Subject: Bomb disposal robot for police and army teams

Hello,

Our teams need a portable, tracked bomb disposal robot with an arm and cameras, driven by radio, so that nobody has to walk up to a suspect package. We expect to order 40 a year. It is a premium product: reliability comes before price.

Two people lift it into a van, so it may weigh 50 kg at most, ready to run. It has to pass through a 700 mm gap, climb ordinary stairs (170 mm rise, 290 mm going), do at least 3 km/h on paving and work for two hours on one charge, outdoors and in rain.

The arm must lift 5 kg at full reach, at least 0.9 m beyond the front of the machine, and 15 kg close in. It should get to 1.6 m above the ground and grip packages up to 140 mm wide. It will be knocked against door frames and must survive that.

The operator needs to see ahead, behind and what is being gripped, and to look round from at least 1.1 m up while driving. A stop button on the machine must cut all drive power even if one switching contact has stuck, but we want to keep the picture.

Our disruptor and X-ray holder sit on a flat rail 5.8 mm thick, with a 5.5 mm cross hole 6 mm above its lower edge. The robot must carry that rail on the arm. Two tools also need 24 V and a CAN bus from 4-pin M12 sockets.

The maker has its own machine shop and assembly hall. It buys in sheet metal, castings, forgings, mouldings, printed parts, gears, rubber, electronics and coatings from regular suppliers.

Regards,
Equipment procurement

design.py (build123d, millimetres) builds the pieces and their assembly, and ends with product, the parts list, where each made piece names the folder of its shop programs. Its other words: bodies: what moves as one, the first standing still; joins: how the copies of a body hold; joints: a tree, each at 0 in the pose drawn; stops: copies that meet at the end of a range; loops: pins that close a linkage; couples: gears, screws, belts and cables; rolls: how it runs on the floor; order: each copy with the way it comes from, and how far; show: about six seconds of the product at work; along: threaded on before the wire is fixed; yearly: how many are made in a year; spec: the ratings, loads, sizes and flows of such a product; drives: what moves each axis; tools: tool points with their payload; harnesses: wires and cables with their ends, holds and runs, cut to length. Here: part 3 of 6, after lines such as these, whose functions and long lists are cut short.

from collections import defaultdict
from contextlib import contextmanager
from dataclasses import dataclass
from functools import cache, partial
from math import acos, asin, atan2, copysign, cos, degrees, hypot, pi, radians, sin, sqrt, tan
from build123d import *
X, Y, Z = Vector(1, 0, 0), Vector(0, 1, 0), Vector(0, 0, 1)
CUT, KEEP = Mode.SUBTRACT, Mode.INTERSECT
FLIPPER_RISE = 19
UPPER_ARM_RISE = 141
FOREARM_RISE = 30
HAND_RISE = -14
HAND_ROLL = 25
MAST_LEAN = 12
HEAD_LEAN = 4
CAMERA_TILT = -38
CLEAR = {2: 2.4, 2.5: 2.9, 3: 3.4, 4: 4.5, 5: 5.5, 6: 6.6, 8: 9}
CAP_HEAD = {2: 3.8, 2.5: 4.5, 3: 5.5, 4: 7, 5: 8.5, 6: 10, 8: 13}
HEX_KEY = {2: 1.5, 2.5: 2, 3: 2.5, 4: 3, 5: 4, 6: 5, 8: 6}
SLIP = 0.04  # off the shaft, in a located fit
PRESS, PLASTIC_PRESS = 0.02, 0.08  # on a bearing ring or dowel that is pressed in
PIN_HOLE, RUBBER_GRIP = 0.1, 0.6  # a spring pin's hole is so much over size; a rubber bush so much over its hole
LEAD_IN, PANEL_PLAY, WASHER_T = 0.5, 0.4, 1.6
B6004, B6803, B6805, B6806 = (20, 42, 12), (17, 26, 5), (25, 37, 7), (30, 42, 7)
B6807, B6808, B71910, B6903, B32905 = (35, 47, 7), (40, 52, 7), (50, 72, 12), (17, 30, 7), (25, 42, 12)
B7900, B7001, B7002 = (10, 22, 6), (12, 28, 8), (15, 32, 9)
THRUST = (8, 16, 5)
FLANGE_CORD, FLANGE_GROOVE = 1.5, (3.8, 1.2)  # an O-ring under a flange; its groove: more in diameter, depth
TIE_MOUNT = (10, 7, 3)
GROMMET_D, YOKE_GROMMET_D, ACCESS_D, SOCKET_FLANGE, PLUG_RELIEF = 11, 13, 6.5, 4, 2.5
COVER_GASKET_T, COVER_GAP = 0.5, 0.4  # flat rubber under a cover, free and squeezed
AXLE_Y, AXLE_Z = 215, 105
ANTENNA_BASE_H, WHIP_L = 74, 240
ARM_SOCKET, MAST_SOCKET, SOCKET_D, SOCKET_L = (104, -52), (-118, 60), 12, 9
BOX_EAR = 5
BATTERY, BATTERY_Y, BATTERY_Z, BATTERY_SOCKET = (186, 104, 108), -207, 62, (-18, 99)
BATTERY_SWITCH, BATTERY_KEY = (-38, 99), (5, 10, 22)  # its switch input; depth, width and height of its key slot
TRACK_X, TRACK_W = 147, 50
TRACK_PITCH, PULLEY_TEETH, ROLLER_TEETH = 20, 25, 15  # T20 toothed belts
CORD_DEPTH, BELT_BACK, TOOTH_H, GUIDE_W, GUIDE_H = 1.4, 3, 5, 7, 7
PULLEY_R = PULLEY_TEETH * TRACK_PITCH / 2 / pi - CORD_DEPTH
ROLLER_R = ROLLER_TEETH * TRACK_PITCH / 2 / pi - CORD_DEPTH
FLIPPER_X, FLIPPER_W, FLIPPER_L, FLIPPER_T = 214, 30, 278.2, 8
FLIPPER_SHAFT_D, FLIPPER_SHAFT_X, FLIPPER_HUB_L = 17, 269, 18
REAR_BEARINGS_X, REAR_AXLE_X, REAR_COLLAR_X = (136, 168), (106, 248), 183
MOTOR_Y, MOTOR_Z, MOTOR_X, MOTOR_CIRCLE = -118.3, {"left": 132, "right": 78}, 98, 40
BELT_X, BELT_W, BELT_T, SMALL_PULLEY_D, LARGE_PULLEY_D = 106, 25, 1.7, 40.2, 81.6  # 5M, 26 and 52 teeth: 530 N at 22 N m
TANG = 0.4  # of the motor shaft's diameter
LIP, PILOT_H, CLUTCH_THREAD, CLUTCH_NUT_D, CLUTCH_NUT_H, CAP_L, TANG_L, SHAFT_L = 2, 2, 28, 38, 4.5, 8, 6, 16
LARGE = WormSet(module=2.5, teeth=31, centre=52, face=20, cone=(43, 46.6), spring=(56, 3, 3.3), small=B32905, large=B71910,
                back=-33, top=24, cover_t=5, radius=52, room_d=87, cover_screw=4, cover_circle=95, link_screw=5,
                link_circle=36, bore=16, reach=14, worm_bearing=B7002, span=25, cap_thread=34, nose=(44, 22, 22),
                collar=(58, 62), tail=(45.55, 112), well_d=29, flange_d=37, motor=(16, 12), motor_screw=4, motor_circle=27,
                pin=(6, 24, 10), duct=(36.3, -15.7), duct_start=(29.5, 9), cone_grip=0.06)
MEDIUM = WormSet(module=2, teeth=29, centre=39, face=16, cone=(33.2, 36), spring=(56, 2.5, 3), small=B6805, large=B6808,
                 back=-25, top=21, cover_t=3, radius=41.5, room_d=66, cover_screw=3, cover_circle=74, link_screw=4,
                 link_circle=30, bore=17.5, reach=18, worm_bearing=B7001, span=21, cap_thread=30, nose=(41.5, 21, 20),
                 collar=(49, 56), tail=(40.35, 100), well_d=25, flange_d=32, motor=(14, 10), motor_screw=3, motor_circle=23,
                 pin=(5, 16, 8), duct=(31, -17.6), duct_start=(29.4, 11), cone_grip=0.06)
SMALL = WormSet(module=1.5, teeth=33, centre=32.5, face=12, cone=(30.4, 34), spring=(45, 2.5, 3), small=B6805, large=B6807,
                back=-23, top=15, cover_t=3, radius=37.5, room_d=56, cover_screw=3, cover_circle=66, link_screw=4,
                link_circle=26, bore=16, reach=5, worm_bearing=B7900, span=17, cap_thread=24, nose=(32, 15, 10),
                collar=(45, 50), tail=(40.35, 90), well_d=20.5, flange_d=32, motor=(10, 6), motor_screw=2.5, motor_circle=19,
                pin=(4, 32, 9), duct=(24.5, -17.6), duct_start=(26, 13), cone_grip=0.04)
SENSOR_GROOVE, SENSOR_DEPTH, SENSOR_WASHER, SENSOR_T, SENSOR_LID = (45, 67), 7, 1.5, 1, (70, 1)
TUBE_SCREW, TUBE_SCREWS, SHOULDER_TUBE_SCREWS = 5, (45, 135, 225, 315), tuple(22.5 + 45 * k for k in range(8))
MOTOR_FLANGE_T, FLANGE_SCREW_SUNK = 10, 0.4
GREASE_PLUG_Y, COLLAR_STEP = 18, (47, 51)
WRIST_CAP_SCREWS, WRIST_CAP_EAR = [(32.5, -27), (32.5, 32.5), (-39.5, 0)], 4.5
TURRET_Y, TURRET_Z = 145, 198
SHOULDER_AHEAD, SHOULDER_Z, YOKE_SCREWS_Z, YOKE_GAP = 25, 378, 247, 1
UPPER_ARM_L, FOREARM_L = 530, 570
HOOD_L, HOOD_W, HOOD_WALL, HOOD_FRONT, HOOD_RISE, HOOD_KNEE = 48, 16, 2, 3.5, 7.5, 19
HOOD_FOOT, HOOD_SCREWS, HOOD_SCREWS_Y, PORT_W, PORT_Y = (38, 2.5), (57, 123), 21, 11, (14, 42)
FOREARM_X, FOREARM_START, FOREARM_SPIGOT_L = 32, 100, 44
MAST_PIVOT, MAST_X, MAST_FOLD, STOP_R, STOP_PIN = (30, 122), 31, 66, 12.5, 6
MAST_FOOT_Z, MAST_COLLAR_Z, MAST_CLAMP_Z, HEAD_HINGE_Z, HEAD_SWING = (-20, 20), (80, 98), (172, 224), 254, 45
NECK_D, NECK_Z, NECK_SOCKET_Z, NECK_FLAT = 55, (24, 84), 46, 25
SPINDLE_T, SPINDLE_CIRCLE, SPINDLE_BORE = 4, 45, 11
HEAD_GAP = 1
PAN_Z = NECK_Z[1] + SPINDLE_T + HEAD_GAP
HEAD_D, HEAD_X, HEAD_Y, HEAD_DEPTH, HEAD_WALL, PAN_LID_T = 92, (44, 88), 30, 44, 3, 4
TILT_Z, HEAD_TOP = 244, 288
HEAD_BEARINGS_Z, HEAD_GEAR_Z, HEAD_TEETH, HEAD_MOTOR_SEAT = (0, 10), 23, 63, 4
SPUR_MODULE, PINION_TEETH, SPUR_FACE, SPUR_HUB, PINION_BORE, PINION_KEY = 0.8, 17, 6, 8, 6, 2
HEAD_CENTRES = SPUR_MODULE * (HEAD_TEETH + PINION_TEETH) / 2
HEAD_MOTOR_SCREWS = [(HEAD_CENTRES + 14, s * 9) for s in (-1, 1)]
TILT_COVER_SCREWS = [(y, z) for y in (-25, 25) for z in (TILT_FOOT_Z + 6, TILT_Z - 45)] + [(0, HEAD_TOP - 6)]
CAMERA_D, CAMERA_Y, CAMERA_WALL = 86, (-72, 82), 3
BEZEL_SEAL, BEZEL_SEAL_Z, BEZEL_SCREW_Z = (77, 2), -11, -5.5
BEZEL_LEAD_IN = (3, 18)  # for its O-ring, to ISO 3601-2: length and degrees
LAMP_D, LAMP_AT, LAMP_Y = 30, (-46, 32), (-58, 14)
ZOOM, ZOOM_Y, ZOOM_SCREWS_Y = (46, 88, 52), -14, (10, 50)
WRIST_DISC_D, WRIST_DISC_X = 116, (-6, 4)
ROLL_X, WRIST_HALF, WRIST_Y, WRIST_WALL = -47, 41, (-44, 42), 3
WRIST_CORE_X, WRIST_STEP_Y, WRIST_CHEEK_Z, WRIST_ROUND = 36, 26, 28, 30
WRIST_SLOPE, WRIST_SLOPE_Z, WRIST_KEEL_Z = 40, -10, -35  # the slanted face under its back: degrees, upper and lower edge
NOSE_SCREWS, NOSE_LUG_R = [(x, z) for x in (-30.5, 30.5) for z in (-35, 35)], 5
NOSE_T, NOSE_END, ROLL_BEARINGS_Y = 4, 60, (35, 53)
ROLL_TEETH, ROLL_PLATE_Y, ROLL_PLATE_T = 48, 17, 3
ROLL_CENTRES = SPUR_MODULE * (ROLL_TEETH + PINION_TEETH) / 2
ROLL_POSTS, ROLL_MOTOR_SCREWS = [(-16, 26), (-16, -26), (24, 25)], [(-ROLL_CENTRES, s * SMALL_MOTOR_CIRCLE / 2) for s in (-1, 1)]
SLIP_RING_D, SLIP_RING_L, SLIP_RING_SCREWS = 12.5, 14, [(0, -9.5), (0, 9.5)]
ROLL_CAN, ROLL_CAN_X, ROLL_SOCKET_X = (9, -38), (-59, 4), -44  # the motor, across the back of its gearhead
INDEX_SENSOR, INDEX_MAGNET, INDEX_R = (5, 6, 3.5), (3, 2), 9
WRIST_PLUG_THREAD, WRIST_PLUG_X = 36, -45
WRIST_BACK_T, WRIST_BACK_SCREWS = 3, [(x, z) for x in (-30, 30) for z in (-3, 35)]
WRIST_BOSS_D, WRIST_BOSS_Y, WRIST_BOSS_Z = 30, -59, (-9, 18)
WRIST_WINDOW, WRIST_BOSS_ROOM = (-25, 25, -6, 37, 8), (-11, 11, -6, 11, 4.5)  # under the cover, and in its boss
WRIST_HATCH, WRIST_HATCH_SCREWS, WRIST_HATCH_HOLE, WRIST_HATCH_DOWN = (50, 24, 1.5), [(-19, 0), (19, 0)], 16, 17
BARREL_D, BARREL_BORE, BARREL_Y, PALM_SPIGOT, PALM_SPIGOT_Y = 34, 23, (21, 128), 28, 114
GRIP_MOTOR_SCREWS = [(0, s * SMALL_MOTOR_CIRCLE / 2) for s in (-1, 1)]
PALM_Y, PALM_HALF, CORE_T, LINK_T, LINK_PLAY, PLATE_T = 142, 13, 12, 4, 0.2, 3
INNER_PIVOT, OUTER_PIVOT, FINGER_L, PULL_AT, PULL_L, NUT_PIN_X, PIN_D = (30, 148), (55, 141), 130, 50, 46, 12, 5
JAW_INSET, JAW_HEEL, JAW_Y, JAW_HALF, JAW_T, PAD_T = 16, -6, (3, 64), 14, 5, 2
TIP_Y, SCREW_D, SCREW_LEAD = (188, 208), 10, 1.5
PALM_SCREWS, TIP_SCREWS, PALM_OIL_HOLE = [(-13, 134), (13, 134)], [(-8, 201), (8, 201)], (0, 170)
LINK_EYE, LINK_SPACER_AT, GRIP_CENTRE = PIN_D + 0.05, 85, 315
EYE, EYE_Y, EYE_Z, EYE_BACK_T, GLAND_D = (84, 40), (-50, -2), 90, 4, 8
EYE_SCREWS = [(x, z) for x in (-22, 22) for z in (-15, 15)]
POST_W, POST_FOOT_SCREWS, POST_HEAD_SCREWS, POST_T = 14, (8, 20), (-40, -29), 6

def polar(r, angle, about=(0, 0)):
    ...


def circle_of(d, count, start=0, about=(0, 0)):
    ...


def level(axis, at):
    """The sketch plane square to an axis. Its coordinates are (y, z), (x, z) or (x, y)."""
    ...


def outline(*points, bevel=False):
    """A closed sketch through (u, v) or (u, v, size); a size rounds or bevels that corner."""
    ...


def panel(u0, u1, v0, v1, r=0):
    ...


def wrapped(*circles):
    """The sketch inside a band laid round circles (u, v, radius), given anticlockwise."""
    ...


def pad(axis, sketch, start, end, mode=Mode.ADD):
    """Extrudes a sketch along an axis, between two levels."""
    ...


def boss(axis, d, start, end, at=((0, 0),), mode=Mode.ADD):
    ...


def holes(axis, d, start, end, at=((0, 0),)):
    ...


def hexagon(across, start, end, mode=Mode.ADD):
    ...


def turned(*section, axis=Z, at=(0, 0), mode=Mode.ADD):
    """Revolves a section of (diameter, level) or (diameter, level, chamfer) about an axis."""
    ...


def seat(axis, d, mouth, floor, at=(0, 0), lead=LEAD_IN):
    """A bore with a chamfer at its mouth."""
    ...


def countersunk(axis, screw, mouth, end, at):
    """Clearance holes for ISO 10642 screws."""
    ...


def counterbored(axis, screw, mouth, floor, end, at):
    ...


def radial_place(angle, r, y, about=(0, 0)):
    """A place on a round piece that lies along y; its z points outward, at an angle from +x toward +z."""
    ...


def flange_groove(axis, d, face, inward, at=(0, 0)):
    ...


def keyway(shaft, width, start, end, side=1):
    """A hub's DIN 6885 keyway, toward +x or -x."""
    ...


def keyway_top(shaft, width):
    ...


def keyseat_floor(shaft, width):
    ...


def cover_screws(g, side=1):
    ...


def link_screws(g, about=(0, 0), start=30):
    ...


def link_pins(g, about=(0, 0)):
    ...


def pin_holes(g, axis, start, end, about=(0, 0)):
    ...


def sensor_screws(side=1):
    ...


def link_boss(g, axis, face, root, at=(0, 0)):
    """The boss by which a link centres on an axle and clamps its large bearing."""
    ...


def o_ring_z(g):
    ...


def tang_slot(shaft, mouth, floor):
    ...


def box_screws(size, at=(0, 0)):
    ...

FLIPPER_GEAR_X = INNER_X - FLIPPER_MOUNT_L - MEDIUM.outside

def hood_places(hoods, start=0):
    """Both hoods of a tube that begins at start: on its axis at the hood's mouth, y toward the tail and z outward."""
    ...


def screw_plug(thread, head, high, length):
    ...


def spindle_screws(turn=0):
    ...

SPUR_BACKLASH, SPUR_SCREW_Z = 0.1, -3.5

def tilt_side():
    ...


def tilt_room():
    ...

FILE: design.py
@cache
def make_tilt_cover():
    with BuildPart() as part:
        pad(Z, tilt_side(), 0, 2)
        holes(Z, CLEAR[3], 0, 2, TILT_COVER_SCREWS)
    return part.part


@cache
def make_tilt_gasket():
    with BuildPart() as part:
        pad(Z, tilt_side(), 0, COVER_GASKET_T)
        pad(Z, tilt_room(), 0, COVER_GASKET_T, CUT)
        holes(Z, CLEAR[3], 0, COVER_GASKET_T, TILT_COVER_SCREWS)
    return part.part


CAMERA_PAD_X = HEAD_X[0] - HEAD_GAP - SPINDLE_T


@cache
def make_camera_shell():
    """With the lamp's barrel; its origin is on the tilt axis."""
    (rear, front), bore = CAMERA_Y, CAMERA_D - 2 * CAMERA_WALL
    with BuildPart() as part:
        turned((0, rear), (CAMERA_D, rear, 1), (CAMERA_D, front), (0, front), axis=Y)
        turned((0, LAMP_Y[0]), (LAMP_D, LAMP_Y[0], 1), (LAMP_D, LAMP_Y[1], 1), (0, LAMP_Y[1]), axis=Y, at=LAMP_AT)
        pad(Y, wrapped((0, 0, 8), (*LAMP_AT, 8)), LAMP_Y[0] + 2, LAMP_Y[1] - 2)
        lead, angle = BEZEL_LEAD_IN
        turned((0, rear + CAMERA_WALL), (bore, rear + CAMERA_WALL), (bore, front - lead),
               (bore + 2 * lead * tan(radians(angle)), front), (0, front), axis=Y, mode=CUT)
        for s in (-1, 1):
            countersunk(Z, 3, s * CAMERA_D / 2, 0, [(0, front + BEZEL_SCREW_Z)])
        boss(X, NECK_D + 1, CAMERA_PAD_X - 10, CAMERA_PAD_X)
        holes(X, NECK_D + 1, CAMERA_PAD_X, CAMERA_D)
        holes(X, 36.2, CAMERA_PAD_X - 10, CAMERA_PAD_X)
        holes(X, 4, CAMERA_PAD_X - 7, CAMERA_PAD_X, spindle_screws(-CAMERA_TILT))
        pad(Y, panel(-12, 12, -bore / 2, -ZOOM[2] / 2), ZOOM_SCREWS_Y[0] - 10, ZOOM_SCREWS_Y[1] + 10)
        counterbored(Z, 3, -CAMERA_D / 2, -ZOOM[2] / 2 - 6, 0, [(0, y) for y in ZOOM_SCREWS_Y])
        holes(Y, LAMP_D - 9, LAMP_Y[0] + CAMERA_WALL, LAMP_Y[1], [LAMP_AT])
        holes(Y, LAMP_D - 5.8, LAMP_Y[1] - 25, LAMP_Y[1], [LAMP_AT])
        pad(Y, wrapped((0, 0, 4), (*LAMP_AT, 4)), LAMP_Y[0] + 6, LAMP_Y[0] + 28, CUT)
    return part.part


@cache
def make_camera_bezel():
    spigot, groove = CAMERA_D - 2 * CAMERA_WALL - 0.3, BEZEL_SEAL[0]
    low, high = BEZEL_SEAL_Z - 1.3, BEZEL_SEAL_Z + 1.3
    with BuildPart() as part:
        turned((73, -14), (spigot, -14, LEAD_IN), (spigot, low), (groove, low), (groove, high), (spigot, high), (spigot, 0),
               (CAMERA_D, 0), (CAMERA_D, 7, 1), (60.4, 7), (60.4, 3), (50, 3), (50, 0), (73, 0))
        holes(Y, 3, -CAMERA_D, CAMERA_D, [(0, BEZEL_SCREW_Z)])
    return part.part


# ---------------------------------------------------------------- Wrist and gripper


WRIST_CAP_D, WRIST_CAP_R, WRIST_CAP_H, WRIST_CAP_WALL, WRIST_CAP_PORT = 58, 31, 20, 2, 10


@cache
def make_wrist_cap():
    """It covers the end of the wrist's axle, where the cable turns, and clamps the sensor's lid"""
    r, wall, flange = WRIST_CAP_D / 2, WRIST_CAP_WALL, SENSOR_LID[0] / 2 + 2
    with BuildPart() as part:
        for point in WRIST_CAP_SCREWS:
            pad(Z, wrapped((0, 0, flange), (*point, WRIST_CAP_EAR)), 0, wall)
        pad(Z, wrapped((0, 0, r), (7, WRIST_CAP_R - 4, 4), (-7, WRIST_CAP_R - 4, 4)), 0, WRIST_CAP_H)
        holes(Z, WRIST_CAP_D - 2 * wall, 0, WRIST_CAP_H - wall)
        holes(Y, GROMMET_D, 20, WRIST_CAP_R, [(0, WRIST_CAP_PORT)])
        holes(Z, CLEAR[3], 0, wall, WRIST_CAP_SCREWS)
    return part.part


@cache
def make_wrist_disc():
    (back, front), face = WRIST_DISC_X, FOREARM_X - SMALL.seat
    neck = FOREARM_X - SMALL.outside - 1
    with BuildPart() as part:
        turned((SMALL.bore, back), (WRIST_DISC_D, back, 1), (WRIST_DISC_D, front, 2), (74, front), (74, neck),
               (SMALL.bore, neck))
        link_boss(SMALL, Z, face, neck)
        holes(Z, SMALL.bore, back, face)
        turned((36, back), (66, back), (66, neck - 5), (36, neck - 5), mode=CUT)
        holes(Z, CLEAR[4], back, face, link_screws(SMALL))
        pin_holes(SMALL, Z, back, face)
    return part.part


WRIST_HATCH_AT = Pos(0, *polar(WRIST_HATCH_DOWN, -WRIST_SLOPE, (WRIST_Y[0], WRIST_SLOPE_Z))) * Rot(180 - WRIST_SLOPE, 0, 0)


@cache
def wrist_front():
    """The rounded square case of the roll gear, with a lug for each screw of the nose."""
    with BuildSketch(mode=Mode.PRIVATE) as sketch:
        RectangleRounded(2 * WRIST_HALF, 2 * WRIST_HALF, WRIST_ROUND)
        with Locations(*NOSE_SCREWS):
            Circle(NOSE_LUG_R)
        corner = WRIST_HALF - WRIST_ROUND
        fillet([v for v in sketch.vertices() if min(abs(v.X), abs(v.Y)) > corner + 1
                and abs(hypot(abs(v.X) - corner, abs(v.Y) - corner) - WRIST_ROUND) < 0.01], 5.5)
    return sketch.sketch

@cache
def make_wrist_body():
    """A narrow core with a flat back and a slanted chin, a raised cheek on each side, and the round gear case in front.

    x = 0 is the roll axis.
    """
    half, (rear, front), cheek = WRIST_HALF, WRIST_Y, WRIST_CHEEK_Z
    inside, chin = half - WRIST_WALL, rear + (WRIST_SLOPE_Z - WRIST_KEEL_Z) / tan(radians(WRIST_SLOPE))
    floor, roof, gear_case = WRIST_KEEL_Z + WRIST_WALL, half - 2 * WRIST_WALL, wrist_front()
    with BuildPart() as part:
        pad(X, outline((rear, WRIST_SLOPE_Z), (chin, WRIST_KEEL_Z, 16), (WRIST_STEP_Y, WRIST_KEEL_Z), (WRIST_STEP_Y, half),
                       (rear, half)), -WRIST_CORE_X, WRIST_CORE_X)
        pad(Y, panel(-WRIST_CORE_X, WRIST_CORE_X, -2 * half, half, 6), rear, front, KEEP)
        pad(X, outline((rear + 4, -8, 6), (chin - 3, -cheek, 14), (WRIST_STEP_Y, -cheek), (WRIST_STEP_Y, cheek),
                       (rear + 4, cheek, 9)), -half, half)
        pad(Y, gear_case, WRIST_STEP_Y, front)
        boss(X, 46, WRIST_PLUG_X, -half)
        # Rooms for the roll gear, the plugs and the motor
        pad(Y, outline((-inside, floor, 26), (24, floor, 12), (inside, -21, 8), (inside, 22, 8), (26, roof, 12),
                       (-inside, roof, 26)), -10, front, CUT)
        pad(Y, outline((-inside, -19, 17), (inside, -19, 8), (inside, 21.5, 9), (-inside, 21.5, 11)), -24, front, CUT)
        pad(Y, outline((-inside, -12, 11), (inside, -12, 11), (inside, 21.5, 9), (-inside, 21.5, 11)), rear + 8, front, CUT)
        pad(Y, panel(*WRIST_WINDOW), rear, -5, CUT)
        holes(Y, 3, front, front - 9, NOSE_SCREWS)
        holes(Y, 3, rear, rear + 8, WRIST_BACK_SCREWS)
        holes(X, SMALL.bore, 0, half)
        holes(X, CLEAR[4], 0, half, link_screws(SMALL))
        pin_holes(SMALL, X, 0, half)
        holes(X, WRIST_PLUG_THREAD, WRIST_PLUG_X, 0)
        holes(Z, 4, 0, half, [(0, y) for y in POST_FOOT_SCREWS])
        with Locations(WRIST_HATCH_AT):
            Cylinder(WRIST_HATCH_HOLE / 2, 2 * 14, mode=CUT)
            with Locations(*WRIST_HATCH_SCREWS):
                Cylinder(3 / 2, 2 * 7, mode=CUT)
    return part.part


@cache
def make_wrist_back():
    """The body's rear cover, with the round boss that carries the camera's socket upright."""
    face, r, (low, high) = WRIST_Y[0] - WRIST_BACK_T, WRIST_BOSS_D / 2, WRIST_BOSS_Z
    with BuildPart() as part:
        pad(Y, panel(-WRIST_CORE_X, WRIST_CORE_X, low, WRIST_HALF, 6), face, WRIST_Y[0])
        boss(Z, WRIST_BOSS_D, low, high, [(0, WRIST_BOSS_Y)])
        pad(Z, outline((-r, WRIST_BOSS_Y), (r, WRIST_BOSS_Y), (r, face, 5.5), (r + 7, face), (r + 7, WRIST_Y[0]),
                       (-r - 7, WRIST_Y[0]), (-r - 7, face), (-r, face, 5.5)), low, high)
        pad(Y, panel(*WRIST_BOSS_ROOM), WRIST_BOSS_Y - 8, WRIST_Y[0], CUT)
        holes(Z, SOCKET_D, 0, high, [(0, WRIST_BOSS_Y)])
        holes(Y, CLEAR[3], face, WRIST_Y[0], WRIST_BACK_SCREWS)
    return part.part


@cache
def make_wrist_hatch():
    """It shuts the hole by which the camera's plug pair is reached."""
    length, width, thick = WRIST_HATCH
    with BuildPart() as part:
        pad(Z, panel(-length / 2, length / 2, -width / 2, width / 2, 8), 0, thick)
        holes(Z, CLEAR[3], 0, thick, WRIST_HATCH_SCREWS)
    return part.part


@cache
def make_wrist_plug():
    return screw_plug(WRIST_PLUG_THREAD, 46, 4, 7)


@cache
def make_wrist_nose():
    (inner, outer), (_, d, width), start = ROLL_BEARINGS_Y, B6806, WRIST_Y[1]
    flange = wrist_front()
    with BuildPart() as part:
        pad(Y, flange, start, start + NOSE_T)
        turned((0, inner), (d + 6, inner), (d + 6, start), (74, start), (74, start + NOSE_T + 3), (d + 6, NOSE_END),
               (0, NOSE_END), axis=Y)
        holes(Y, d - 4, inner, NOSE_END)
        seat(Y, d - PRESS, inner, inner + width)
        seat(Y, d - PRESS, NOSE_END, outer)
        holes(Y, CLEAR[3], start, start + NOSE_T, NOSE_SCREWS)
        holes(Y, 3, start, start + 8, ROLL_POSTS)
    return part.part


@cache
def make_roll_plate():
    """It carries the roll motor and the slip ring"""
    with BuildPart() as part:
        pad(Z, wrapped((*ROLL_POSTS[2], 5), (*ROLL_POSTS[0], 5), (-ROLL_CENTRES, 0, 11), (*ROLL_POSTS[1], 5), (6, -10, 6)),
            0, ROLL_PLATE_T)
        holes(Z, CLEAR[3], 0, ROLL_PLATE_T, ROLL_POSTS)
        holes(Z, 10.2, 0, ROLL_PLATE_T, [(-ROLL_CENTRES, 0)])
        holes(Z, CLEAR[2], 0, ROLL_PLATE_T, ROLL_MOTOR_SCREWS)
        holes(Z, SLIP_RING_D + 0.3, 0, ROLL_PLATE_T)
        holes(Z, 2, 0, ROLL_PLATE_T, SLIP_RING_SCREWS)
    return part.part


@cache
def make_slip_ring_driver():
    """It takes the slip ring's rotor round with the barrel, and carries the roll's index magnet"""
    with BuildPart() as part:
        turned((5.2, 0), (BARREL_BORE - 0.2, 0), (BARREL_BORE - 0.2, 4, LEAD_IN), (5.2, 4))
        holes(Z, INDEX_MAGNET[0] + 0.2, 0, INDEX_MAGNET[1], [(INDEX_R - 0.5, 0)])
    return part.part


BARREL_SCREW_Y, ROLL_GEAR_Y = BARREL_Y[1] - 7, BARREL_Y[0] + SPUR_FACE


@cache
def make_barrel():
    (start, end), tail = BARREL_Y, B6806[0]
    with BuildPart() as part:
        turned((BARREL_BORE, start, LEAD_IN), (tail, start, LEAD_IN), (tail, NOSE_END), (BARREL_D, NOSE_END, LEAD_IN),
               (BARREL_D, end), (PALM_SPIGOT, end, LEAD_IN), (PALM_SPIGOT, PALM_SPIGOT_Y - 1),
               (BARREL_BORE, PALM_SPIGOT_Y - 1), axis=Y)
        holes(X, CLEAR[4], -BARREL_D, BARREL_D, [(BARREL_SCREW_Y, 0)])
        holes(Z, 4.1, -BARREL_D, 0, [(0, ROLL_GEAR_Y - SPUR_SCREW_Z)])
    return part.part


def both_sides(*points):
    return [(s * x, y) for x, y in points for s in (-1, 1)]


@cache
def make_palm():
    start, spigot = BARREL_Y[1], PALM_SPIGOT - SLIP
    wing = [(40, start, 10), (OUTER_PIVOT[0] + 7, OUTER_PIVOT[1] - 6, 5), (OUTER_PIVOT[0] + 7, OUTER_PIVOT[1] + 6, 5),
            (INNER_PIVOT[0] - 5, INNER_PIVOT[1] + 9, 5), (INNER_PIVOT[0] - 8, PALM_Y, 4)]
    with BuildPart() as part:
        pad(Z, outline(*wing, *[(-x, y, r) for x, y, r in wing[::-1]]), -CORE_T / 2, CORE_T / 2)
        pad(Z, panel(-18, 18, start, PALM_Y), -PALM_HALF, PALM_HALF)
        turned((0, PALM_SPIGOT_Y), (spigot, PALM_SPIGOT_Y, LEAD_IN), (spigot, start), (0, start), axis=Y)
        pad(Z, panel(-20, 20, PALM_SPIGOT_Y, start), PALM_HALF, 20, CUT)
        pad(Z, panel(-20, 20, PALM_SPIGOT_Y, start), -PALM_HALF, -20, CUT)
        holes(Z, PIN_D, -CORE_T, CORE_T, both_sides(INNER_PIVOT, OUTER_PIVOT))
        holes(Y, THRUST[1], PALM_Y, PALM_Y - THRUST[2])
        holes(Y, THRUST[0] + 0.2, PALM_SPIGOT_Y, PALM_Y)
        holes(Y, 10, PALM_SPIGOT_Y, PALM_SPIGOT_Y + 3)
        counterbored(Y, 2, PALM_Y, PALM_SPIGOT_Y + 6, PALM_SPIGOT_Y, GRIP_MOTOR_SCREWS)
        for s in (-1, 1):
            holes(Z, 3, s * PALM_HALF, s * (PALM_HALF - 9), PALM_SCREWS)
            holes(X, 4, s * PALM_SPIGOT / 2, s * 6.5, [(BARREL_SCREW_Y, 0)])
    return part.part


@cache
def make_palm_tip():
    with BuildPart() as part:
        pad(Z, panel(-12, 12, *TIP_Y, 2), -PALM_HALF, PALM_HALF)
        holes(Y, THRUST[1], TIP_Y[0], TIP_Y[0] + THRUST[2])
        holes(Y, THRUST[0] + 0.2, *TIP_Y)
        for s in (-1, 1):
            holes(Z, 3, s * PALM_HALF, s * (PALM_HALF - 9), TIP_SCREWS)
    return part.part


@cache
def make_palm_plate():
    start = BARREL_Y[1] + 0.5
    with BuildPart() as part:
        pad(Z, outline((-22, start, 3), (22, start, 3), (28, 150, 10), (26, 200, 5), (0, 216, 6), (-26, 200, 5),
                       (-28, 150, 10)), 0, PLATE_T)
        holes(Z, CLEAR[3], 0, PLATE_T, PALM_SCREWS + TIP_SCREWS + [PALM_OIL_HOLE])
    return part.part


GRIP_SCREW_Y = (PALM_SPIGOT_Y + SHAFT_L - TANG_L + 0.5, TIP_Y[1] - 6)


def lead_screw_blank():
    (start, end), journal = GRIP_SCREW_Y, THRUST[0]
    with BuildPart() as part:
        turned((0, start), (journal, start, 0.3), (journal, PALM_Y), (SCREW_D, PALM_Y, 0.3),
               (SCREW_D, TIP_Y[0], 0.3), (journal, TIP_Y[0]), (journal, end, LEAD_IN), (0, end))
    return part.part


@cache
def make_lead_screw():
    """M10 between two thrust bearings; its 2.4 kN give about 210 N at the jaws, and it locks itself"""
    blank = lead_screw_blank()
    with BuildPart() as part:
        add(blank)
        tang_slot(PINION_BORE, GRIP_SCREW_Y[0], GRIP_SCREW_Y[0] + TANG_L)
    return part.part


NUT_Y = (-5, 11)


@cache
def make_grip_nut():
    """It slides between the palm's plates; y = 0 is at its pins"""
    half, fork = PALM_HALF - 0.1, CORE_T / 2 + LINK_PLAY
    with BuildPart() as part:
        pad(Z, panel(-NUT_PIN_X - 5, NUT_PIN_X + 5, *NUT_Y), -half, half)
        for s in (-1, 1):
            pad(Y, panel(s * 7.7, s * 20, -fork, fork), *NUT_Y, CUT)
        holes(Y, SCREW_D, *NUT_Y)
        holes(Z, PIN_D - PRESS, -half, half, both_sides((NUT_PIN_X, 0)))
    return part.part


def link(length, r0, r1, thickness, more=()):
    with BuildPart() as part:
        pad(Z, wrapped((0, 0, r0), (0, length, r1)), -thickness / 2, thickness / 2)
        holes(Z, LINK_EYE, -thickness, thickness, [(0, y) for y in (0, length, *more)])
    return part.part


@cache
def make_inner_finger_link():
    plain = link(FINGER_L, 10, 8, LINK_T, [PULL_AT])
    with BuildPart() as part:
        add(plain)
        holes(Z, CLEAR[3], -LINK_T, LINK_T, [(0, LINK_SPACER_AT)])
    return part.part


@cache
def make_outer_finger_link():
    return link(FINGER_L, 5.5, 5.5, LINK_T)


@cache
def make_pull_link():
    return link(PULL_L, 4.1, 5, CORE_T)


JAW_PIVOTS = [(0, 0), (OUTER_PIVOT[0] - INNER_PIVOT[0], OUTER_PIVOT[1] - INNER_PIVOT[1])]


@cache
def make_jaw():
    """Its origin is on its inner pin."""
    face, (x, y) = PAD_T - JAW_INSET, JAW_PIVOTS[1]
    back = face + JAW_T
    with BuildPart() as part:
        pad(Z, outline((face, JAW_HEEL), (0, JAW_HEEL, 8), (x + 11, y - 10, 6), (back + 9, 40, 20),
                       (back, 50, 8), (back, JAW_Y[1]), (face, JAW_Y[1])), -CORE_T / 2, CORE_T / 2)
        pad(X, panel(*JAW_Y, -JAW_HALF, JAW_HALF), face, back)
        holes(Z, PIN_D, -CORE_T, CORE_T, JAW_PIVOTS)
        holes(Z, 9, -CORE_T, CORE_T, [(3, 17)])
    return part.part


@cache
def make_jaw_pad():
    with BuildPart() as part:
        pad(Z, panel(*JAW_Y, -JAW_HALF, JAW_HALF, 3), 0, PAD_T)
        holes(Z, 6, 0, PAD_T, [(14, 0), (36, 0)])
    return part.part


PIN_GRIP = CORE_T / 2 + LINK_PLAY + LINK_T
PIN_END_PLAY = 0.4  # room for the scatter of both links' sheet


@cache
def make_finger_pin():
    d, groove = PIN_D - SLIP, -PIN_GRIP - PIN_END_PLAY
    with BuildPart() as part:
        turned((0, PIN_GRIP + 2), (8, PIN_GRIP + 2, LEAD_IN), (8, PIN_GRIP), (d, PIN_GRIP), (d, groove),
               (4, groove), (4, groove - 0.75), (d, groove - 0.75),  # DIN 6799 groove
               (d, groove - 2, 0.3), (0, groove - 2))
    return part.part


@cache
def make_link_spacer():
    """It ties a finger's two inner links together."""
    half = PIN_GRIP - LINK_T
    with BuildPart() as part:
        turned((0, -half), (8, -half, 0.3), (8, half, 0.3), (0, half))
        holes(Z, 3, -half, half)
    return part.part


@cache
def make_camera_post():
    foot, head = WRIST_HALF, EYE_Z - EYE[1] / 2
    with BuildPart() as part:
        pad(X, outline((-16, foot), (26, foot), (26, foot + POST_T), (-2, foot + POST_T, 4.5), (-5, head), (-46, head),
                       (-46, head - POST_T), (-19, head - POST_T, 4.5)), -POST_W / 2, POST_W / 2)
        holes(Z, CLEAR[4], foot, head, [(0, y) for y in POST_FOOT_SCREWS + POST_HEAD_SCREWS])
    return part.part


def eye_sketch():
    run = (EYE[0] - EYE[1]) / 2
    return wrapped((-run, 0, EYE[1] / 2), (run, 0, EYE[1] / 2))


def eye_room():
    return outline((-39, -11.5, 11), (39, -11.5, 11), (39, 11.5, 11), (17, 11.5, 5), (11, 17, 6), (-11, 17, 6),
                   (-17, 11.5, 5), (-39, 11.5, 11))


@cache
def make_wrist_camera_gasket():
    with BuildPart() as part:
        pad(Z, eye_sketch(), 0, COVER_GASKET_T)
        pad(Z, eye_room(), 0, COVER_GASKET_T, CUT)
        holes(Z, CLEAR[3], 0, COVER_GASKET_T, EYE_SCREWS)
    return part.part


@cache
def make_wrist_camera_case():
    rear, front = EYE_Y
    with BuildPart() as part:
        pad(Y, eye_sketch(), rear, front)
        pad(Y, eye_room(), rear, front - 4, CUT)
        pad(Y, panel(-30, 30, -7, 7, 7), rear, front, CUT)
        pad(Y, panel(-35.3, 35.3, -12.3, 12.3, 12.3), front - 2, front, CUT)
        holes(Y, 3, rear, rear + 9, EYE_SCREWS)
        holes(Z, 4, -EYE[1], 0, [(0, y) for y in POST_HEAD_SCREWS])
    return part.part


@cache
def make_wrist_camera_back():
    with BuildPart() as part:
        pad(Z, eye_sketch(), 0, EYE_BACK_T)
        holes(Z, CLEAR[3], 0, EYE_BACK_T, EYE_SCREWS)
        holes(Z, GLAND_D, 0, EYE_BACK_T)
    return part.part


# ---------------------------------------------------------------- Bought parts, to their outer sizes


def shank(d, length):
    return [(0, -length), (d, -length, 0.1 * d)]


@cache
def make_cap_screw(d, length):
    with BuildPart() as part:
        turned(*shank(d, length), (d, 0), (CAP_HEAD[d], 0), (CAP_HEAD[d], d, 0.1 * d), (0, d))
        hexagon(HEX_KEY[d], 0.45 * d, d, CUT)
    return part.part


@cache
def make_button_screw(d, length):
    head, high = min(1.9 * d, 10.5), 0.55 * d
    with BuildPart() as part:
        turned(*shank(d, length), (d, 0), (head, 0), (head, 0.15 * high), (0.85 * head, 0.55 * high), (0.5 * head, high),
               (0, high))
        hexagon(0.62 * d, 0.35 * high, high, CUT)
    return part.part


@cache
def make_countersunk_screw(d, length):
    with BuildPart() as part:
        turned(*shank(d, length), (d, -0.62 * d), (2.24 * d, 0), (0, 0))
        hexagon(0.62 * d, -0.44 * d, 0, CUT)
    return part.part


@cache
def make_set_screw(d, length):
    with BuildPart() as part:
        turned(*shank(d, length), (d, 0), (0, 0))
        hexagon(d / 2, -d / 2, 0, CUT)
    return part.part


@cache
def make_wing_screw():
    with BuildPart() as part:
        turned(*shank(6, 20), (6, 0), (12, 0), (12, 4, 1), (6, 4), (6, 25), (0, 25))
        pad(Y, panel(-10, 10, 24, 30, 2), -3.5, 3.5)
    return part.part


@cache
def make_clamp_lever():
    with BuildPart() as part:
        turned(*shank(6, 30), (6, 0), (13, 0), (13, 10), (16, 10), (16, 24, 2), (0, 24))
        pad(Y, outline((2, 11), (66, 25, 3), (66, 33, 3), (2, 23)), -5, 5)
    return part.part


@cache
def make_ring(bore, d, width):
    with BuildPart() as part:
        turned((bore, 0), (d, 0), (d, width), (bore, width))
    return part.part


def raceway(size, gap=0):
    bore, d, width = size
    land, balls = (bore + share * (d - bore) + 10 * gap for share in (0.28, 0.38))
    low, high = width / 3 - gap, 2 * width / 3 + gap
    return [(land, 0), (land, low), (balls, low), (balls, high), (land, high), (land, width)]


@cache
def make_inner_ring(size):
    with BuildPart() as part:
        turned((size[0], 0, 0.3), *raceway(size), (size[0], size[2], 0.3))
    return part.part


@cache
def make_outer_ring(size):
    with BuildPart() as part:
        turned((size[1], 0, 0.3), *raceway(size, 0.01), (size[1], size[2], 0.3))
    return part.part


@cache
def make_nut(d, across, high):
    with BuildPart() as part:
        hexagon(across, 0, high)
        holes(Z, d, 0, high)
    return part.part


@cache
def make_disc_spring(d, thick, high, bore=CLUTCH_THREAD + 0.5):
    """As fitted."""
    flat = 3
    with BuildPart() as part:
        turned((bore, 0), (bore + flat, 0), (d, high - thick), (d, high), (d - flat, high), (bore, thick))
    return part.part


@cache
def make_dowel(d, length):
    with BuildPart() as part:
        turned((0, 0), (d, 0, 0.1 * d), (d, length, 0.1 * d), (0, length))
    return part.part


@cache
def make_spring_pin(d, length):
    """Drawn all but closed to its hole; it is 0.5 over size when free"""
    with BuildPart() as part:
        turned((0.6 * d, 0), (d + 1.8 * PIN_HOLE, 0, LEAD_IN), (d + 1.8 * PIN_HOLE, length, LEAD_IN), (0.6 * d, length))
        pad(Z, panel(0, d, -0.25, 0.25), 0, length, CUT)
    return part.part


@cache
def make_square_key(width, length):
    with BuildPart() as part:
        pad(X, panel(-width / 2, width / 2, -length / 2, length / 2), 0, width)
    return part.part


@cache
def make_key(width, length):
    run = (length - width) / 2
    with BuildPart() as part:
        pad(X, wrapped((0, -run, width / 2), (0, run, width / 2)), 0, width)
    return part.part


@cache
def make_clip(bore, d, thick, mouth):
    with BuildPart() as part:
        turned((bore, 0), (d, 0), (d, thick), (bore, thick))
        pad(Z, panel(0, d, -mouth / 2, mouth / 2), 0, thick, CUT)
    return part.part


@cache
def make_o_ring(bore, cord):
    with BuildPart() as part:
        Torus((bore + cord) / 2, cord / 2)
    return part.part


@cache
def make_flanged_bush(bore, d, length, flange, thick):
    with BuildPart() as part:
        turned((bore, -length), (d, -length), (d, 0), (flange, 0), (flange, thick), (bore, thick))
    return part.part


@cache
def make_tie_mount():
    """The cable lies along x."""
    length, width, high = TIE_MOUNT
    with BuildPart() as part:
        pad(Y, panel(-length / 2, length / 2, 0, 0.8), -width / 2, width / 2)
        pad(Y, panel(-length / 2, length / 2, 0, high), -2, 2)
        pad(Y, panel(-2.5, 2.5, 0.8, high - 0.8), -2, 2, CUT)
    return part.part


@cache
def make_hex_spacer():
    length = WRIST_Y[1] - ROLL_PLATE_Y
    with BuildPart() as part:
        hexagon(5.5, 0, length)
        boss(Z, 3, -6, 0)
        holes(Z, 3, length, length - 8)
    return part.part


MOTOR_JOURNAL, MOTOR_THREAD = 12, 2.8  # the shaft inside a motor; its tapped holes, in diameters
DRIVE_MOTOR, ROLL_MOTOR, GRIP_MOTOR = (52, 165, 26, 12), (22, 49, 10, 6), (22, 72, 10, 6)


@cache
def make_gearmotor(size, screw, circle, count=4):
    """Planetary gearhead, motor, encoder and drive in one case; z = 0 is its face."""
    d, length, pilot, shaft = size
    with BuildPart() as part:
        turned((0, -length), (d - 2, -length, 1), (d - 2, -0.45 * length), (d, -0.45 * length), (d, 0, 0.3),
               (pilot - SLIP, 0), (pilot - SLIP, PILOT_H), (shaft + 0.08, PILOT_H), (shaft + 0.08, -MOTOR_JOURNAL),
               (0, -MOTOR_JOURNAL))
        holes(Z, screw, 0, -MOTOR_THREAD * screw, motor_screws(circle, count))
    return part.part


@cache
def make_roll_motor(size, screw, circle, count):
    """An angle drive: motor, brake and drive lie across the back of the gearhead."""
    gearhead, (y, z), r = make_gearmotor(size, screw, circle, count), ROLL_CAN, size[0] / 2
    with BuildPart() as part:
        add(gearhead)
        boss(X, 2 * r - 0.5, *ROLL_CAN_X, [ROLL_CAN])
        pad(Z, panel(ROLL_CAN_X[0] + 1, ROLL_SOCKET_X + 8, y - 5, y + 5, 1), z, z + r)
        pad(Z, panel(ROLL_SOCKET_X - 3.3, ROLL_SOCKET_X + 3.3, y - 3.5, y + 3.5), z + r - 6.5, z + r, CUT)  # Nano-Fit
    return part.part


def motor_screws(circle, count):
    return circle_of(circle, count, 180 / count)


@cache
def make_motor_shaft(d, length=SHAFT_L, tang=True):
    with BuildPart() as part:
        boss(Z, d, -MOTOR_JOURNAL, length)
        for s in (-1, 1) if tang else ():
            pad(Z, panel(-d, d, s * TANG * d / 2, s * d), length - TANG_L, length, CUT)
    return part.part


@cache
def make_keyed_shaft(d, length, key, key_length):
    with BuildPart() as part:
        boss(Z, d - SLIP, -MOTOR_JOURNAL, length)
        pad(Z, panel(0, keyway_top(d, key) - 0.2, -key / 2, key / 2), length - key_length, length)
    return part.part


@cache
def make_head_motor():
    """A flat worm gearmotor; its origin is on the shaft, on the face that it leaves."""
    high = HEAD_GEAR_Z - HEAD_MOTOR_SEAT - 1
    with BuildPart() as part:
        pad(Z, panel(-10, 24, -13, 13, 4), -high, 0)
        boss(X, high - 1, 24, 42, [(0, -high / 2)])
        holes(Z, PINION_BORE + 0.1, 0, -MOTOR_JOURNAL)
        counterbored(Z, 3, 0, -2, -high, [(x - HEAD_CENTRES, y) for x, y in HEAD_MOTOR_SCREWS])
    return part.part


@cache
def make_motor_pulley():
    bore, rim = DRIVE_MOTOR[3], SMALL_PULLEY_D + 4
    with BuildPart() as part:
        turned((bore, -1.2), (rim, -1.2), (rim, -0.2), (SMALL_PULLEY_D, -0.2), (SMALL_PULLEY_D, BELT_W + 0.2),
               (rim, BELT_W + 0.2), (rim, BELT_W + 1.2), (bore, BELT_W + 1.2))
        keyway(bore, 4, -2, BELT_W + 2)
    return part.part


@cache
def make_axle_pulley():
    bore, start, end = B6004[0], BELT_X - 0.5, BELT_X + BELT_W + 0.5
    with BuildPart() as part:
        turned((bore, start), (32, start), (32, end - 6), (71, end - 6), (71, start), (LARGE_PULLEY_D, start),
               (LARGE_PULLEY_D, end), (26.5, end), (26.5, REAR_BEARINGS_X[0]), (bore, REAR_BEARINGS_X[0]))
        keyway(bore, 6, start, REAR_BEARINGS_X[0])
    return part.part


@cache
def make_drive_belt():
    centres = hypot(MOTOR_Y + AXLE_Y, MOTOR_Z["left"] - AXLE_Z)
    with BuildPart() as part:
        for more, mode in ((BELT_T, Mode.ADD), (0, CUT)):
            pad(Z, wrapped((0, 0, LARGE_PULLEY_D / 2 + more), (centres, 0, SMALL_PULLEY_D / 2 + more)), 0, BELT_W, mode)
    return part.part


def cleated_belt(r0, r1, centres, width, cleat_h, phase=0):
    """An endless T20 belt with a notched guide rib and welded cleats. One tooth is at 180 + phase degrees on the first wheel."""
    leave = degrees(acos((r0 - r1) / centres))
    straight, p0, p1 = centres * sin(radians(leave)), r0 + CORD_DEPTH, r1 + CORD_DEPTH
    wrap0, wrap1 = p0 * radians(180 - leave), p1 * radians(leave)
    length = 2 * (wrap0 + straight + wrap1)
    count = round(length / TRACK_PITCH)

    def station(s):
        flip, s = (1, s) if s <= length / 2 else (-1, length - s)
        if s <= wrap0:
            normal = 180 + degrees(s / p0)
            x, y = polar(r0, normal)
        elif s <= wrap0 + straight:
            normal = -leave
            x, y = polar(s - wrap0, 90 - leave, polar(r0, normal))
        else:
            normal = degrees((s - length / 2) / p1)
            x, y = polar(r1, normal, (centres, 0))
        return Location((x, flip * y), flip * normal)

    stations, between = ([station((p0 * radians(phase) + (k + half) * length / count) % length) for k in range(count)]
                         for half in (0, 0.5))
    notch = outline((-1, -0.5), (-1, 0.5), (-GUIDE_H - 1, 2), (-GUIDE_H - 1, -2))
    tooth = outline((1, -5.3), (1, 5.3), (-TOOTH_H, 3.2), (-TOOTH_H, -3.2))
    cleat = outline((2, -8), (BELT_BACK + cleat_h, -6), (BELT_BACK + cleat_h, 6), (2, 8))
    outer, inner, middle, guide = (wrapped((0, 0, r0 + more), (centres, 0, r1 + more))
                                   for more in (BELT_BACK, 0, 1.5, -GUIDE_H))
    with BuildPart() as part:
        with BuildSketch():
            add(outer)
            add(inner, mode=CUT)
            with Locations(*stations):
                add(tooth)
            with Locations(*stations[:-1:2]):
                add(cleat)
        extrude(amount=width / 2, both=True)
        pad(Z, middle - guide - [at * notch for at in between], -GUIDE_W / 2, GUIDE_W / 2)
    return part.part


FLIPPER_PHASE = (-180 - FLIPPER_RISE) % (360 / PULLEY_TEETH)


@cache
def make_track():
    return cleated_belt(PULLEY_R, PULLEY_R, 2 * AXLE_Y, TRACK_W, 5)


@cache
def make_flipper_belt():
    return cleated_belt(PULLEY_R, ROLLER_R, FLIPPER_L, FLIPPER_W, 2.5, FLIPPER_PHASE)


@cache
def make_block(size, r=2):
    with BuildPart() as part:
        pad(Z, panel(-size[0] / 2, size[0] / 2, -size[1] / 2, size[1] / 2, r), 0, size[2])
    return part.part


@cache
def make_battery():
    end, top, (deep, wide, high) = BATTERY[0] / 2, BATTERY[2], BATTERY_KEY
    case = make_block(BATTERY, 4)
    with BuildPart() as part:
        add(case)
        for (y, z), half, depth in ((BATTERY_SOCKET, 7, 8.5), (BATTERY_SWITCH, 3.9, 5.5)):  # XT60, JST XH
            pad(X, panel(y - half, y + half, z - 3.2, z + 3.2), end - depth, end, CUT)
        pad(X, panel(-wide / 2, wide / 2, 0, high), end - deep, end, CUT)
        for s in (-1, 1):  # webbing loops to lift it by
            pad(X, outline((-44, top), (-34, top + 6), (34, top + 6), (44, top), (40, top), (33, top + 4.5), (-33, top + 4.5),
                           (-40, top)), s * (end - 20), s * (end - 5))
    return part.part


@cache
def make_eared_box(size, sockets):
    end = size[0] / 2 + 2 * BOX_EAR
    with BuildPart() as part:
        add(make_block(size))
        pad(Z, panel(-end, end, -8, 8, 3), 0, 3)
        holes(Z, CLEAR[3], 0, 3, box_screws(size))
        for x, y, length, width in sockets:
            pad(Z, panel(x - length / 2, x + length / 2, y - width / 2, y + width / 2), size[2] - 5.5, size[2], CUT)
    return part.part


@cache
def make_zoom_camera():
    with BuildPart() as part:
        pad(Y, panel(-ZOOM[0] / 2, ZOOM[0] / 2, -ZOOM[2] / 2, ZOOM[2] / 2, 4), ZOOM_Y, ZOOM_Y + ZOOM[1])
        boss(Y, 42, ZOOM_Y, ZOOM_Y + ZOOM[1] + 7)
        pad(Y, panel(-3, 3, -8.9, 8.9), ZOOM_Y, ZOOM_Y + 5.5, CUT)  # JST XH
        holes(Z, 3, -ZOOM[2] / 2, 6 - ZOOM[2] / 2, [(0, y) for y in ZOOM_SCREWS_Y])
    return part.part


@cache
def make_panel_unit(thread, length, *steps):
    """A socket, switch or camera for a hole in a wall: its thread points to -z; steps are (diameter, top) outside."""
    with BuildPart() as part:
        for (d, top), (_, foot) in zip(steps, ((0, 0),) + steps):
            turned((0, foot), (d, foot), (d, top, 0.8), (0, top))
        flange_groove(Z, thread, 0, 1)
        boss(Z, thread, -length, FLANGE_GROOVE[1])
    return part.part


@cache
def make_slip_ring():
    with BuildPart() as part:
        boss(Z, SLIP_RING_D, -SLIP_RING_L, ROLL_PLATE_T)
        boss(Z, 24, -2, 0)
        holes(Z, CLEAR[2], -2, 0, SLIP_RING_SCREWS)
        holes(Z, 5.1, -MOTOR_JOURNAL, ROLL_PLATE_T)
    return part.part


@cache
def make_whip():
    with BuildPart() as part:
        turned((0, 11), (10, 11), (10, 0), (17, 0, 1), (17, 22), (15, 26), (14, 70), (10, 158), (6, 172),
               (5, WHIP_L - 12), (7, WHIP_L - 10), (7, WHIP_L, 2), (0, WHIP_L))
    return part.part


PLUG_L, ANGLED_PLUG = 44, (18, 24)


@cache
def make_straight_plug():
    with BuildPart() as part:
        turned((0, 10), (SOCKET_D, 10), (SOCKET_D, 0), (17, 0, 1), (17, 13, 1), (14, 13), (14, 30), (9, PLUG_L),
               (0, PLUG_L))
    return part.part


@cache
def make_angled_plug():
    high, out = ANGLED_PLUG
    with BuildPart() as part:
        turned((0, 10), (SOCKET_D, 10), (SOCKET_D, 0), (17, 0, 1), (17, 11, 1), (14, 11), (14, high + 7, 2), (0, high + 7))
        turned((0, 0), (12, 0), (11, 12), (8, out), (0, out), axis=X, at=(0, high))
    return part.part


# ---------------------------------------------------------------- Frames of the links


def aim(origin, way, x=None):
    """The place whose z points the given way."""
    return Location(Plane(origin, x_dir=x, z_dir=way))


def on(way, at, point=(0, 0), x=None):
    """The place at a point of a sketch plane, with z along or against that plane's axis."""
    axis = Vector(*map(abs, way))
    return aim(level(axis, at).from_local_coords(point), way, x if x is not None else Y if axis == X else X)


def rising(angle):
    return Vector(0, *polar(1, angle))


def spot(frame, *point):
    return [round(v, 4) for v in (frame * Pos(*(point or (0, 0, 0)))).position]


def heading(frame, way):
    return [round(v, 6) for v in (frame * Pos(way)).position - frame.position]


WORLD = Location()
TURRET = Pos(0, TURRET_Y, 0)
UPPER_ARM = TURRET * Pos(0, SHOULDER_AHEAD, SHOULDER_Z) * Rot(UPPER_ARM_RISE, 0, 0)
ELBOW = UPPER_ARM * Pos(0, UPPER_ARM_L, LARGE.centre - MEDIUM.centre)
FOREARM = ELBOW * Rot(FOREARM_RISE - UPPER_ARM_RISE, 0, 0)
UPPER_LINE, FOREARM_LINE = UPPER_ARM * Pos(0, 0, LARGE.centre), FOREARM * Pos(FOREARM_X, 0, SMALL.centre)
DRUM = FOREARM * Rot(-FOREARM_RISE, 0, 0)
WRIST = FOREARM * Pos(0, FOREARM_L, 0)
HAND = WRIST * Rot(HAND_RISE - FOREARM_RISE, 0, 0)
ROLL = HAND * Pos(ROLL_X, 0, 0)
GRIPPER = ROLL * Rot(0, HAND_ROLL, 0)
WRIST_SOCKET = ROLL * Pos(0, WRIST_BOSS_Y, WRIST_BOSS_Z[1])
MAST = DRUM * Pos(MAST_X, *MAST_PIVOT) * Rot(MAST_LEAN, 0, 0)
HEAD = MAST * Pos(0, 0, HEAD_HINGE_Z) * Rot(HEAD_LEAN, 0, 0)
PAN = HEAD * Pos(0, 0, PAN_Z)
TILT = HEAD * aim((HEAD_X[0], 0, TILT_Z), X, -Z)
CAMERA = HEAD * Pos(0, 0, TILT_Z) * Rot(CAMERA_TILT, 0, 0)
GEARS = {
    "flipper": aim((FLIPPER_GEAR_X, AXLE_Y, AXLE_Z), X, Z),
    "turret": TURRET * aim((0, 0, TURRET_Z), Z, -X),
    "shoulder": UPPER_ARM * aim((0, 0, 0), -X, Z),
    "elbow": ELBOW * aim((0, 0, 0), X, Z),
    "wrist": WRIST * aim((FOREARM_X, 0, 0), -X, -Z),
}


def finger_angle(gap):
    return degrees(asin((gap / 2 + JAW_INSET - INNER_PIVOT[0]) / FINGER_L))


def nut_y(gap):
    x, y = polar(PULL_AT, 90 - finger_angle(gap), INNER_PIVOT)
    return y - sqrt(PULL_L**2 - (x - NUT_PIN_X) ** 2)


# ---------------------------------------------------------------- Assembly: places, bodies, joins and order

places, bodies = defaultdict(list), defaultdict(list, hull=[])
joins, joints, couples, loops, drives, stops, order = [], [], [], [], [], [], []
benches, ties, sealed_by = [order], {}, {}
# These screws come with a coating of thread lock, which seals them too; other socket screws get a drop as they go in.
LOCKED_CAP, LOCKED_BUTTON, LOCKED_SET = "Thread lock cap", "Thread lock button", "Thread lock set"


def copy_of(piece, body, at):
    places[piece].append(at)
    bodies[body].append(f"{piece}-{len(places[piece])}")
    return bodies[body][-1]

def step(copies, frame=WORLD, way=None, **how):
    """One step of the order. way is the move from the place outward, in the frame; a list holds several moves."""
    if isinstance(way, list):
        how["path"] = [heading(frame, move) for move in way]
    elif way is not None:
        how.update({"from": heading(frame, way.normalized()), "travel": way.length})
    benches[-1].append({"put": copies, **how})


def put(piece, body, at, way=None, **joined):
    """Places a copy, which comes the given way of its own frame, and joins it: press="Shaft-1"."""
    name = copy_of(piece, body, at)
    step([name], at, way)
    joins.extend([name, other, kind] for kind, other in joined.items())
    return name


def wind(piece, body, at):
    name = copy_of(piece, body, at)
    # An endless belt, which is laid round its pulleys while they are free to come together
    step([name], in_place="wound")
    return name


def tie_mount(name, owner, body, frame, point, up, along, bundle, way=6 * Z):
    """A mount on a wall, and the hold of a bundle so thick that is tied to it."""
    at = frame * aim(point, up, along)
    mount = put("Tie mount", body, at, way, glue=owner)
    ties[name] = {"tie": mount, "at": spot(at, 0, 0, TIE_MOUNT[2] + bundle / 2), "along": heading(at, X)}


def grommet(name, piece, owner, body, at):
    """A rubber bush that closes round a bundle, and holds it."""
    ties[name] = {"by": put(piece, body, at, 15 * Z, press=owner), "at": spot(at, 0, 0, -1.5), "along": heading(at, Z)}


@contextmanager
def group(name, frame=WORLD, way=None, **how):
    """What is built aside, and then goes in as one."""
    benches.append([])
    yield
    steps = benches.pop()
    benches[-1].append({"group": name, "steps": steps})
    step(["@" + name], frame, way, **how)


def screws(kind, d, length, body, frame, way, at, points=((0, 0),), then=()):
    """then lists the moves that take a screw on out, if it is still shut in when it has left its hole."""
    names = [copy_of(f"{kind} screw M{d}x{length}", body, frame * on(way, at, point)) for point in points]
    step(names, frame, [way * (length + 4), *then] if then else way * (length + 4))
    return names


def bearing(name, at, inner, outer, way, shaft=None, housing=None):
    """Both rings, each on its body; shaft or housing names the copy that a ring is pressed on or in."""
    rings = [copy_of(f"Bearing {name} inner", inner, at), copy_of(f"Bearing {name} outer", outer, at)]
    step(rings, at, way)
    joins.extend([ring, seat_in, "press"] for ring, seat_in in zip(rings, (shaft, housing)) if seat_in)


def spring_pins(g, body, face, owner, through=0):
    """A link's two pins, driven into the face z = 0, through what already lies on it."""
    d, length, depth = g.pin
    for point in link_pins(g):  # each grips the link as tightly as the piece that it is joined to
        put(f"Spring pin {d}x{length}", body, face * Pos(*point, -depth), (depth + through + 4) * Z, press=owner)


def gearmotor(name, at, body, rotor, way, turn=0):
    parts = [copy_of(f"{name} gearmotor", body, at), copy_of(f"{name} gearmotor shaft", rotor, at * Rot(0, 0, turn))]
    step(parts, at, way)
    return parts


def hinge(name, carrier, moves, frame, way=Z, **more):
    joints.append({"name": name, "type": "hinge", "on": carrier, "moves": moves, "at": spot(frame),
                   "axis": heading(frame, way), **more})


def drive(joint, motor, rated, peak, speed, **more):
    drives.append({"joint": joint, "by": motor, "rated": rated, "peak": peak, "speed": speed, **more})


BEARINGS = {B6805: "6805", B6807: "6807", B6808: "6808", B71910: "71910", B32905: "32905", B7900: "7900",
            B7001: "7001", B7002: "7002"}
SIZES = {LARGE: "Large", MEDIUM: "Medium", SMALL: "Small"}


def worm_gear(name, g, carrier, moves, link_x, side=1, cover_screwed=True, pinned=True):
    """A worm gear with its motor, clutch and angle board. link_x clocks the axle's screws. Returns the motor."""
    frame, size, rotor = GEARS[name], SIZES[g], f"{name} worm"
    shaft = frame * aim((side * g.centre, 0, 0), Y, side * X)
    axle_at, worm_side = aim(frame.position, heading(frame, Z), link_x), frame * Rot(0, 0, 90 - 90 * side)
    bearing_end = g.span + g.worm_bearing[2]
    housing = put(f"{size} housing", carrier, frame)
    bearing(BEARINGS[g.worm_bearing], shaft * Pos(0, 0, g.span), rotor, carrier, -90 * Z)
    bearing(BEARINGS[g.small], frame * Pos(0, 0, g.back + LIP), moves, carrier, 70 * Z, housing=housing)
    with group(f"{name} axle", frame, 80 * Z):
        axle = put(f"{size} axle", moves, axle_at)
        wheel = put(f"{size} worm wheel", moves, worm_side * Rot(0, 0, 180 / g.teeth), -70 * Z)
        put(f"{size} clutch spring", moves, frame * Pos(0, 0, -g.face / 2 - g.spring[2]), -50 * Z)
        put("Clutch nut", moves, frame * Pos(0, 0, -g.face / 2 - g.spring[2] - CLUTCH_NUT_H), -40 * Z, glue=axle)
        bearing(BEARINGS[g.large], frame * Pos(0, 0, g.seat - g.large[2]), moves, carrier, 20 * Z, axle)
        if pinned:
            spring_pins(g, moves, axle_at * Pos(0, 0, g.seat + PILOT_H), axle)
    # The worm is screwed into the wheel's throat.
    with group(rotor, shaft, [-7 * g.lead * Z, -120 * Z], lead=g.lead, at=spot(shaft)):
        screw = put(f"{size} worm", rotor, shaft)
        bearing(BEARINGS[g.worm_bearing], shaft * Pos(0, 0, -bearing_end), rotor, carrier, -20 * Z, screw)
    put(f"{size} worm cap", carrier, shaft * on(-Z, -bearing_end), 25 * Z, glue=housing)  # thread lock
    face = shaft * on(-Z, g.tail[1])
    with group(f"{name} motor", face, -30 * Z):
        motor = gearmotor(name.capitalize(), face, carrier, rotor, None)
        put(f"{size} motor flange", carrier, face, 20 * Z)
        screws("Cap", g.motor_screw, 16, carrier, face, Z, MOTOR_FLANGE_T, motor_screws(g.motor_circle, 4))
    for out in (X, -X, Y, -Y):
        screws("Countersunk", 3, 10, carrier, face, out, sum(out) * (g.tail[0] / 2 - FLANGE_SCREW_SUNK),
               [(0, MOTOR_FLANGE_T / 2)])
    if g is LARGE:  # grease plug
        screws("Countersunk", 5, 16, carrier, frame, -Z, g.back, [(g.centre, GREASE_PLUG_Y)])
    put(f"{size} shim", carrier, frame * Pos(0, 0, g.seat), 30 * Z)
    with group(f"{name} cover", frame, 30 * Z):
        put(f"{size} cover", carrier, worm_side)
        put(f"{size} O-ring", carrier, frame * Pos(0, 0, o_ring_z(g)), -10 * Z)
    if cover_screwed:
        screws("Countersunk", g.cover_screw, g.cover_t + 7, carrier, frame, Z, g.outside, cover_screws(g, side))
    floor = g.back + SENSOR_DEPTH
    for point in sensor_screws(side):
        put("Board washer", carrier, frame * on(-Z, floor, point), 40 * Z)
    put("Angle board", carrier, frame * on(-Z, floor - SENSOR_WASHER, x=side * X), 40 * Z)
    screws("Cap", 2, 6, carrier, frame, -Z, floor - SENSOR_WASHER - SENSOR_T, sensor_screws(side))
    sealed_by[name] = (g, carrier, moves, housing, axle)
    hinge(rotor, carrier, rotor, shaft)
    sense = side * round(sum(heading(frame, Z))) * (1 if name == "shoulder" else -1)  # the shoulder's wheel stands still
    couples.append({"follows": rotor, "drive": name, "between": [screw, wheel], "ratio": sense * g.teeth})
    return motor


def seal_sensor(name):
    """Shuts an angle board's groove, once its lead is plugged in."""
    frame, (g, carrier, moves, housing, axle) = GEARS[name], sealed_by[name]
    put("Axle O-ring", moves, frame * Pos(0, 0, g.back + (SENSOR_LID[1] + LIP) / 2), -30 * Z)
    # The lid lies in sealant that peels, the magnet on weak retaining compound; both come off for the board
    put("Sensor lid", carrier, frame * Pos(0, 0, g.back), -30 * Z, glue=housing)
    put("Ring magnet", moves, frame * on(-Z, g.back - 0.5), 30 * Z, glue=axle)


def tube_screws(g, tube_d, body, line, y):
    for angle in g.tube_screws:
        screws(LOCKED_BUTTON, TUBE_SCREW, 8, body, line * radial_place(angle, tube_d / 2, y), Z, 0)


def cable_hoods(body, pipe, size, line, hoods, *bushes):
    """A tube's two hoods, each bedded in sealant and screwed down, with its grommet."""
    for name, at, bush in zip(("in", "out"), hood_places(hoods), bushes):
        hood = put(f"{body.capitalize()} hood", body, line * at, 15 * Z, glue=pipe)
        for angle in HOOD_SCREWS:
            screws(LOCKED_BUTTON, 3, 5, body, line * at * radial_place(angle, size[0] / 2 + HOOD_FOOT[1], HOOD_SCREWS_Y), Z, 0)
        grommet(f"{body} {name}", bush, hood, body, line * at * on(-Y, 0, (0, size[0] / 2 + HOOD_RISE)))


def flipper_keys(frame, length, middle):
    for turn in (0, 180):
        put(f"Key 5x{length}", "flippers", frame * Rot(0, 0, turn) * Pos(keyseat_floor(FLIPPER_SHAFT_D, 5), 0, middle), 10 * X)


def flange_seal(d, body, floor, way=10 * Z):
    put(f"Flange {d} O-ring", body, floor * Pos(0, 0, FLANGE_GROOVE[1] / 2), way)


def screw_in(piece, body, at, way):
    flange_seal(SOCKET_D, body, at)
    put(piece, body, at, way)


def panel_unit(piece, nut, body, at, wall):
    flange_seal(nut, body, at)
    put(piece, body, at, 40 * Z)
    put(f"Panel nut M{nut}", body, at * on(-Z, -wall), 24 * Z)


def axle_frame(s, y, angle=0):
    return aim((0, y, AXLE_Z), s * X, rising(angle))
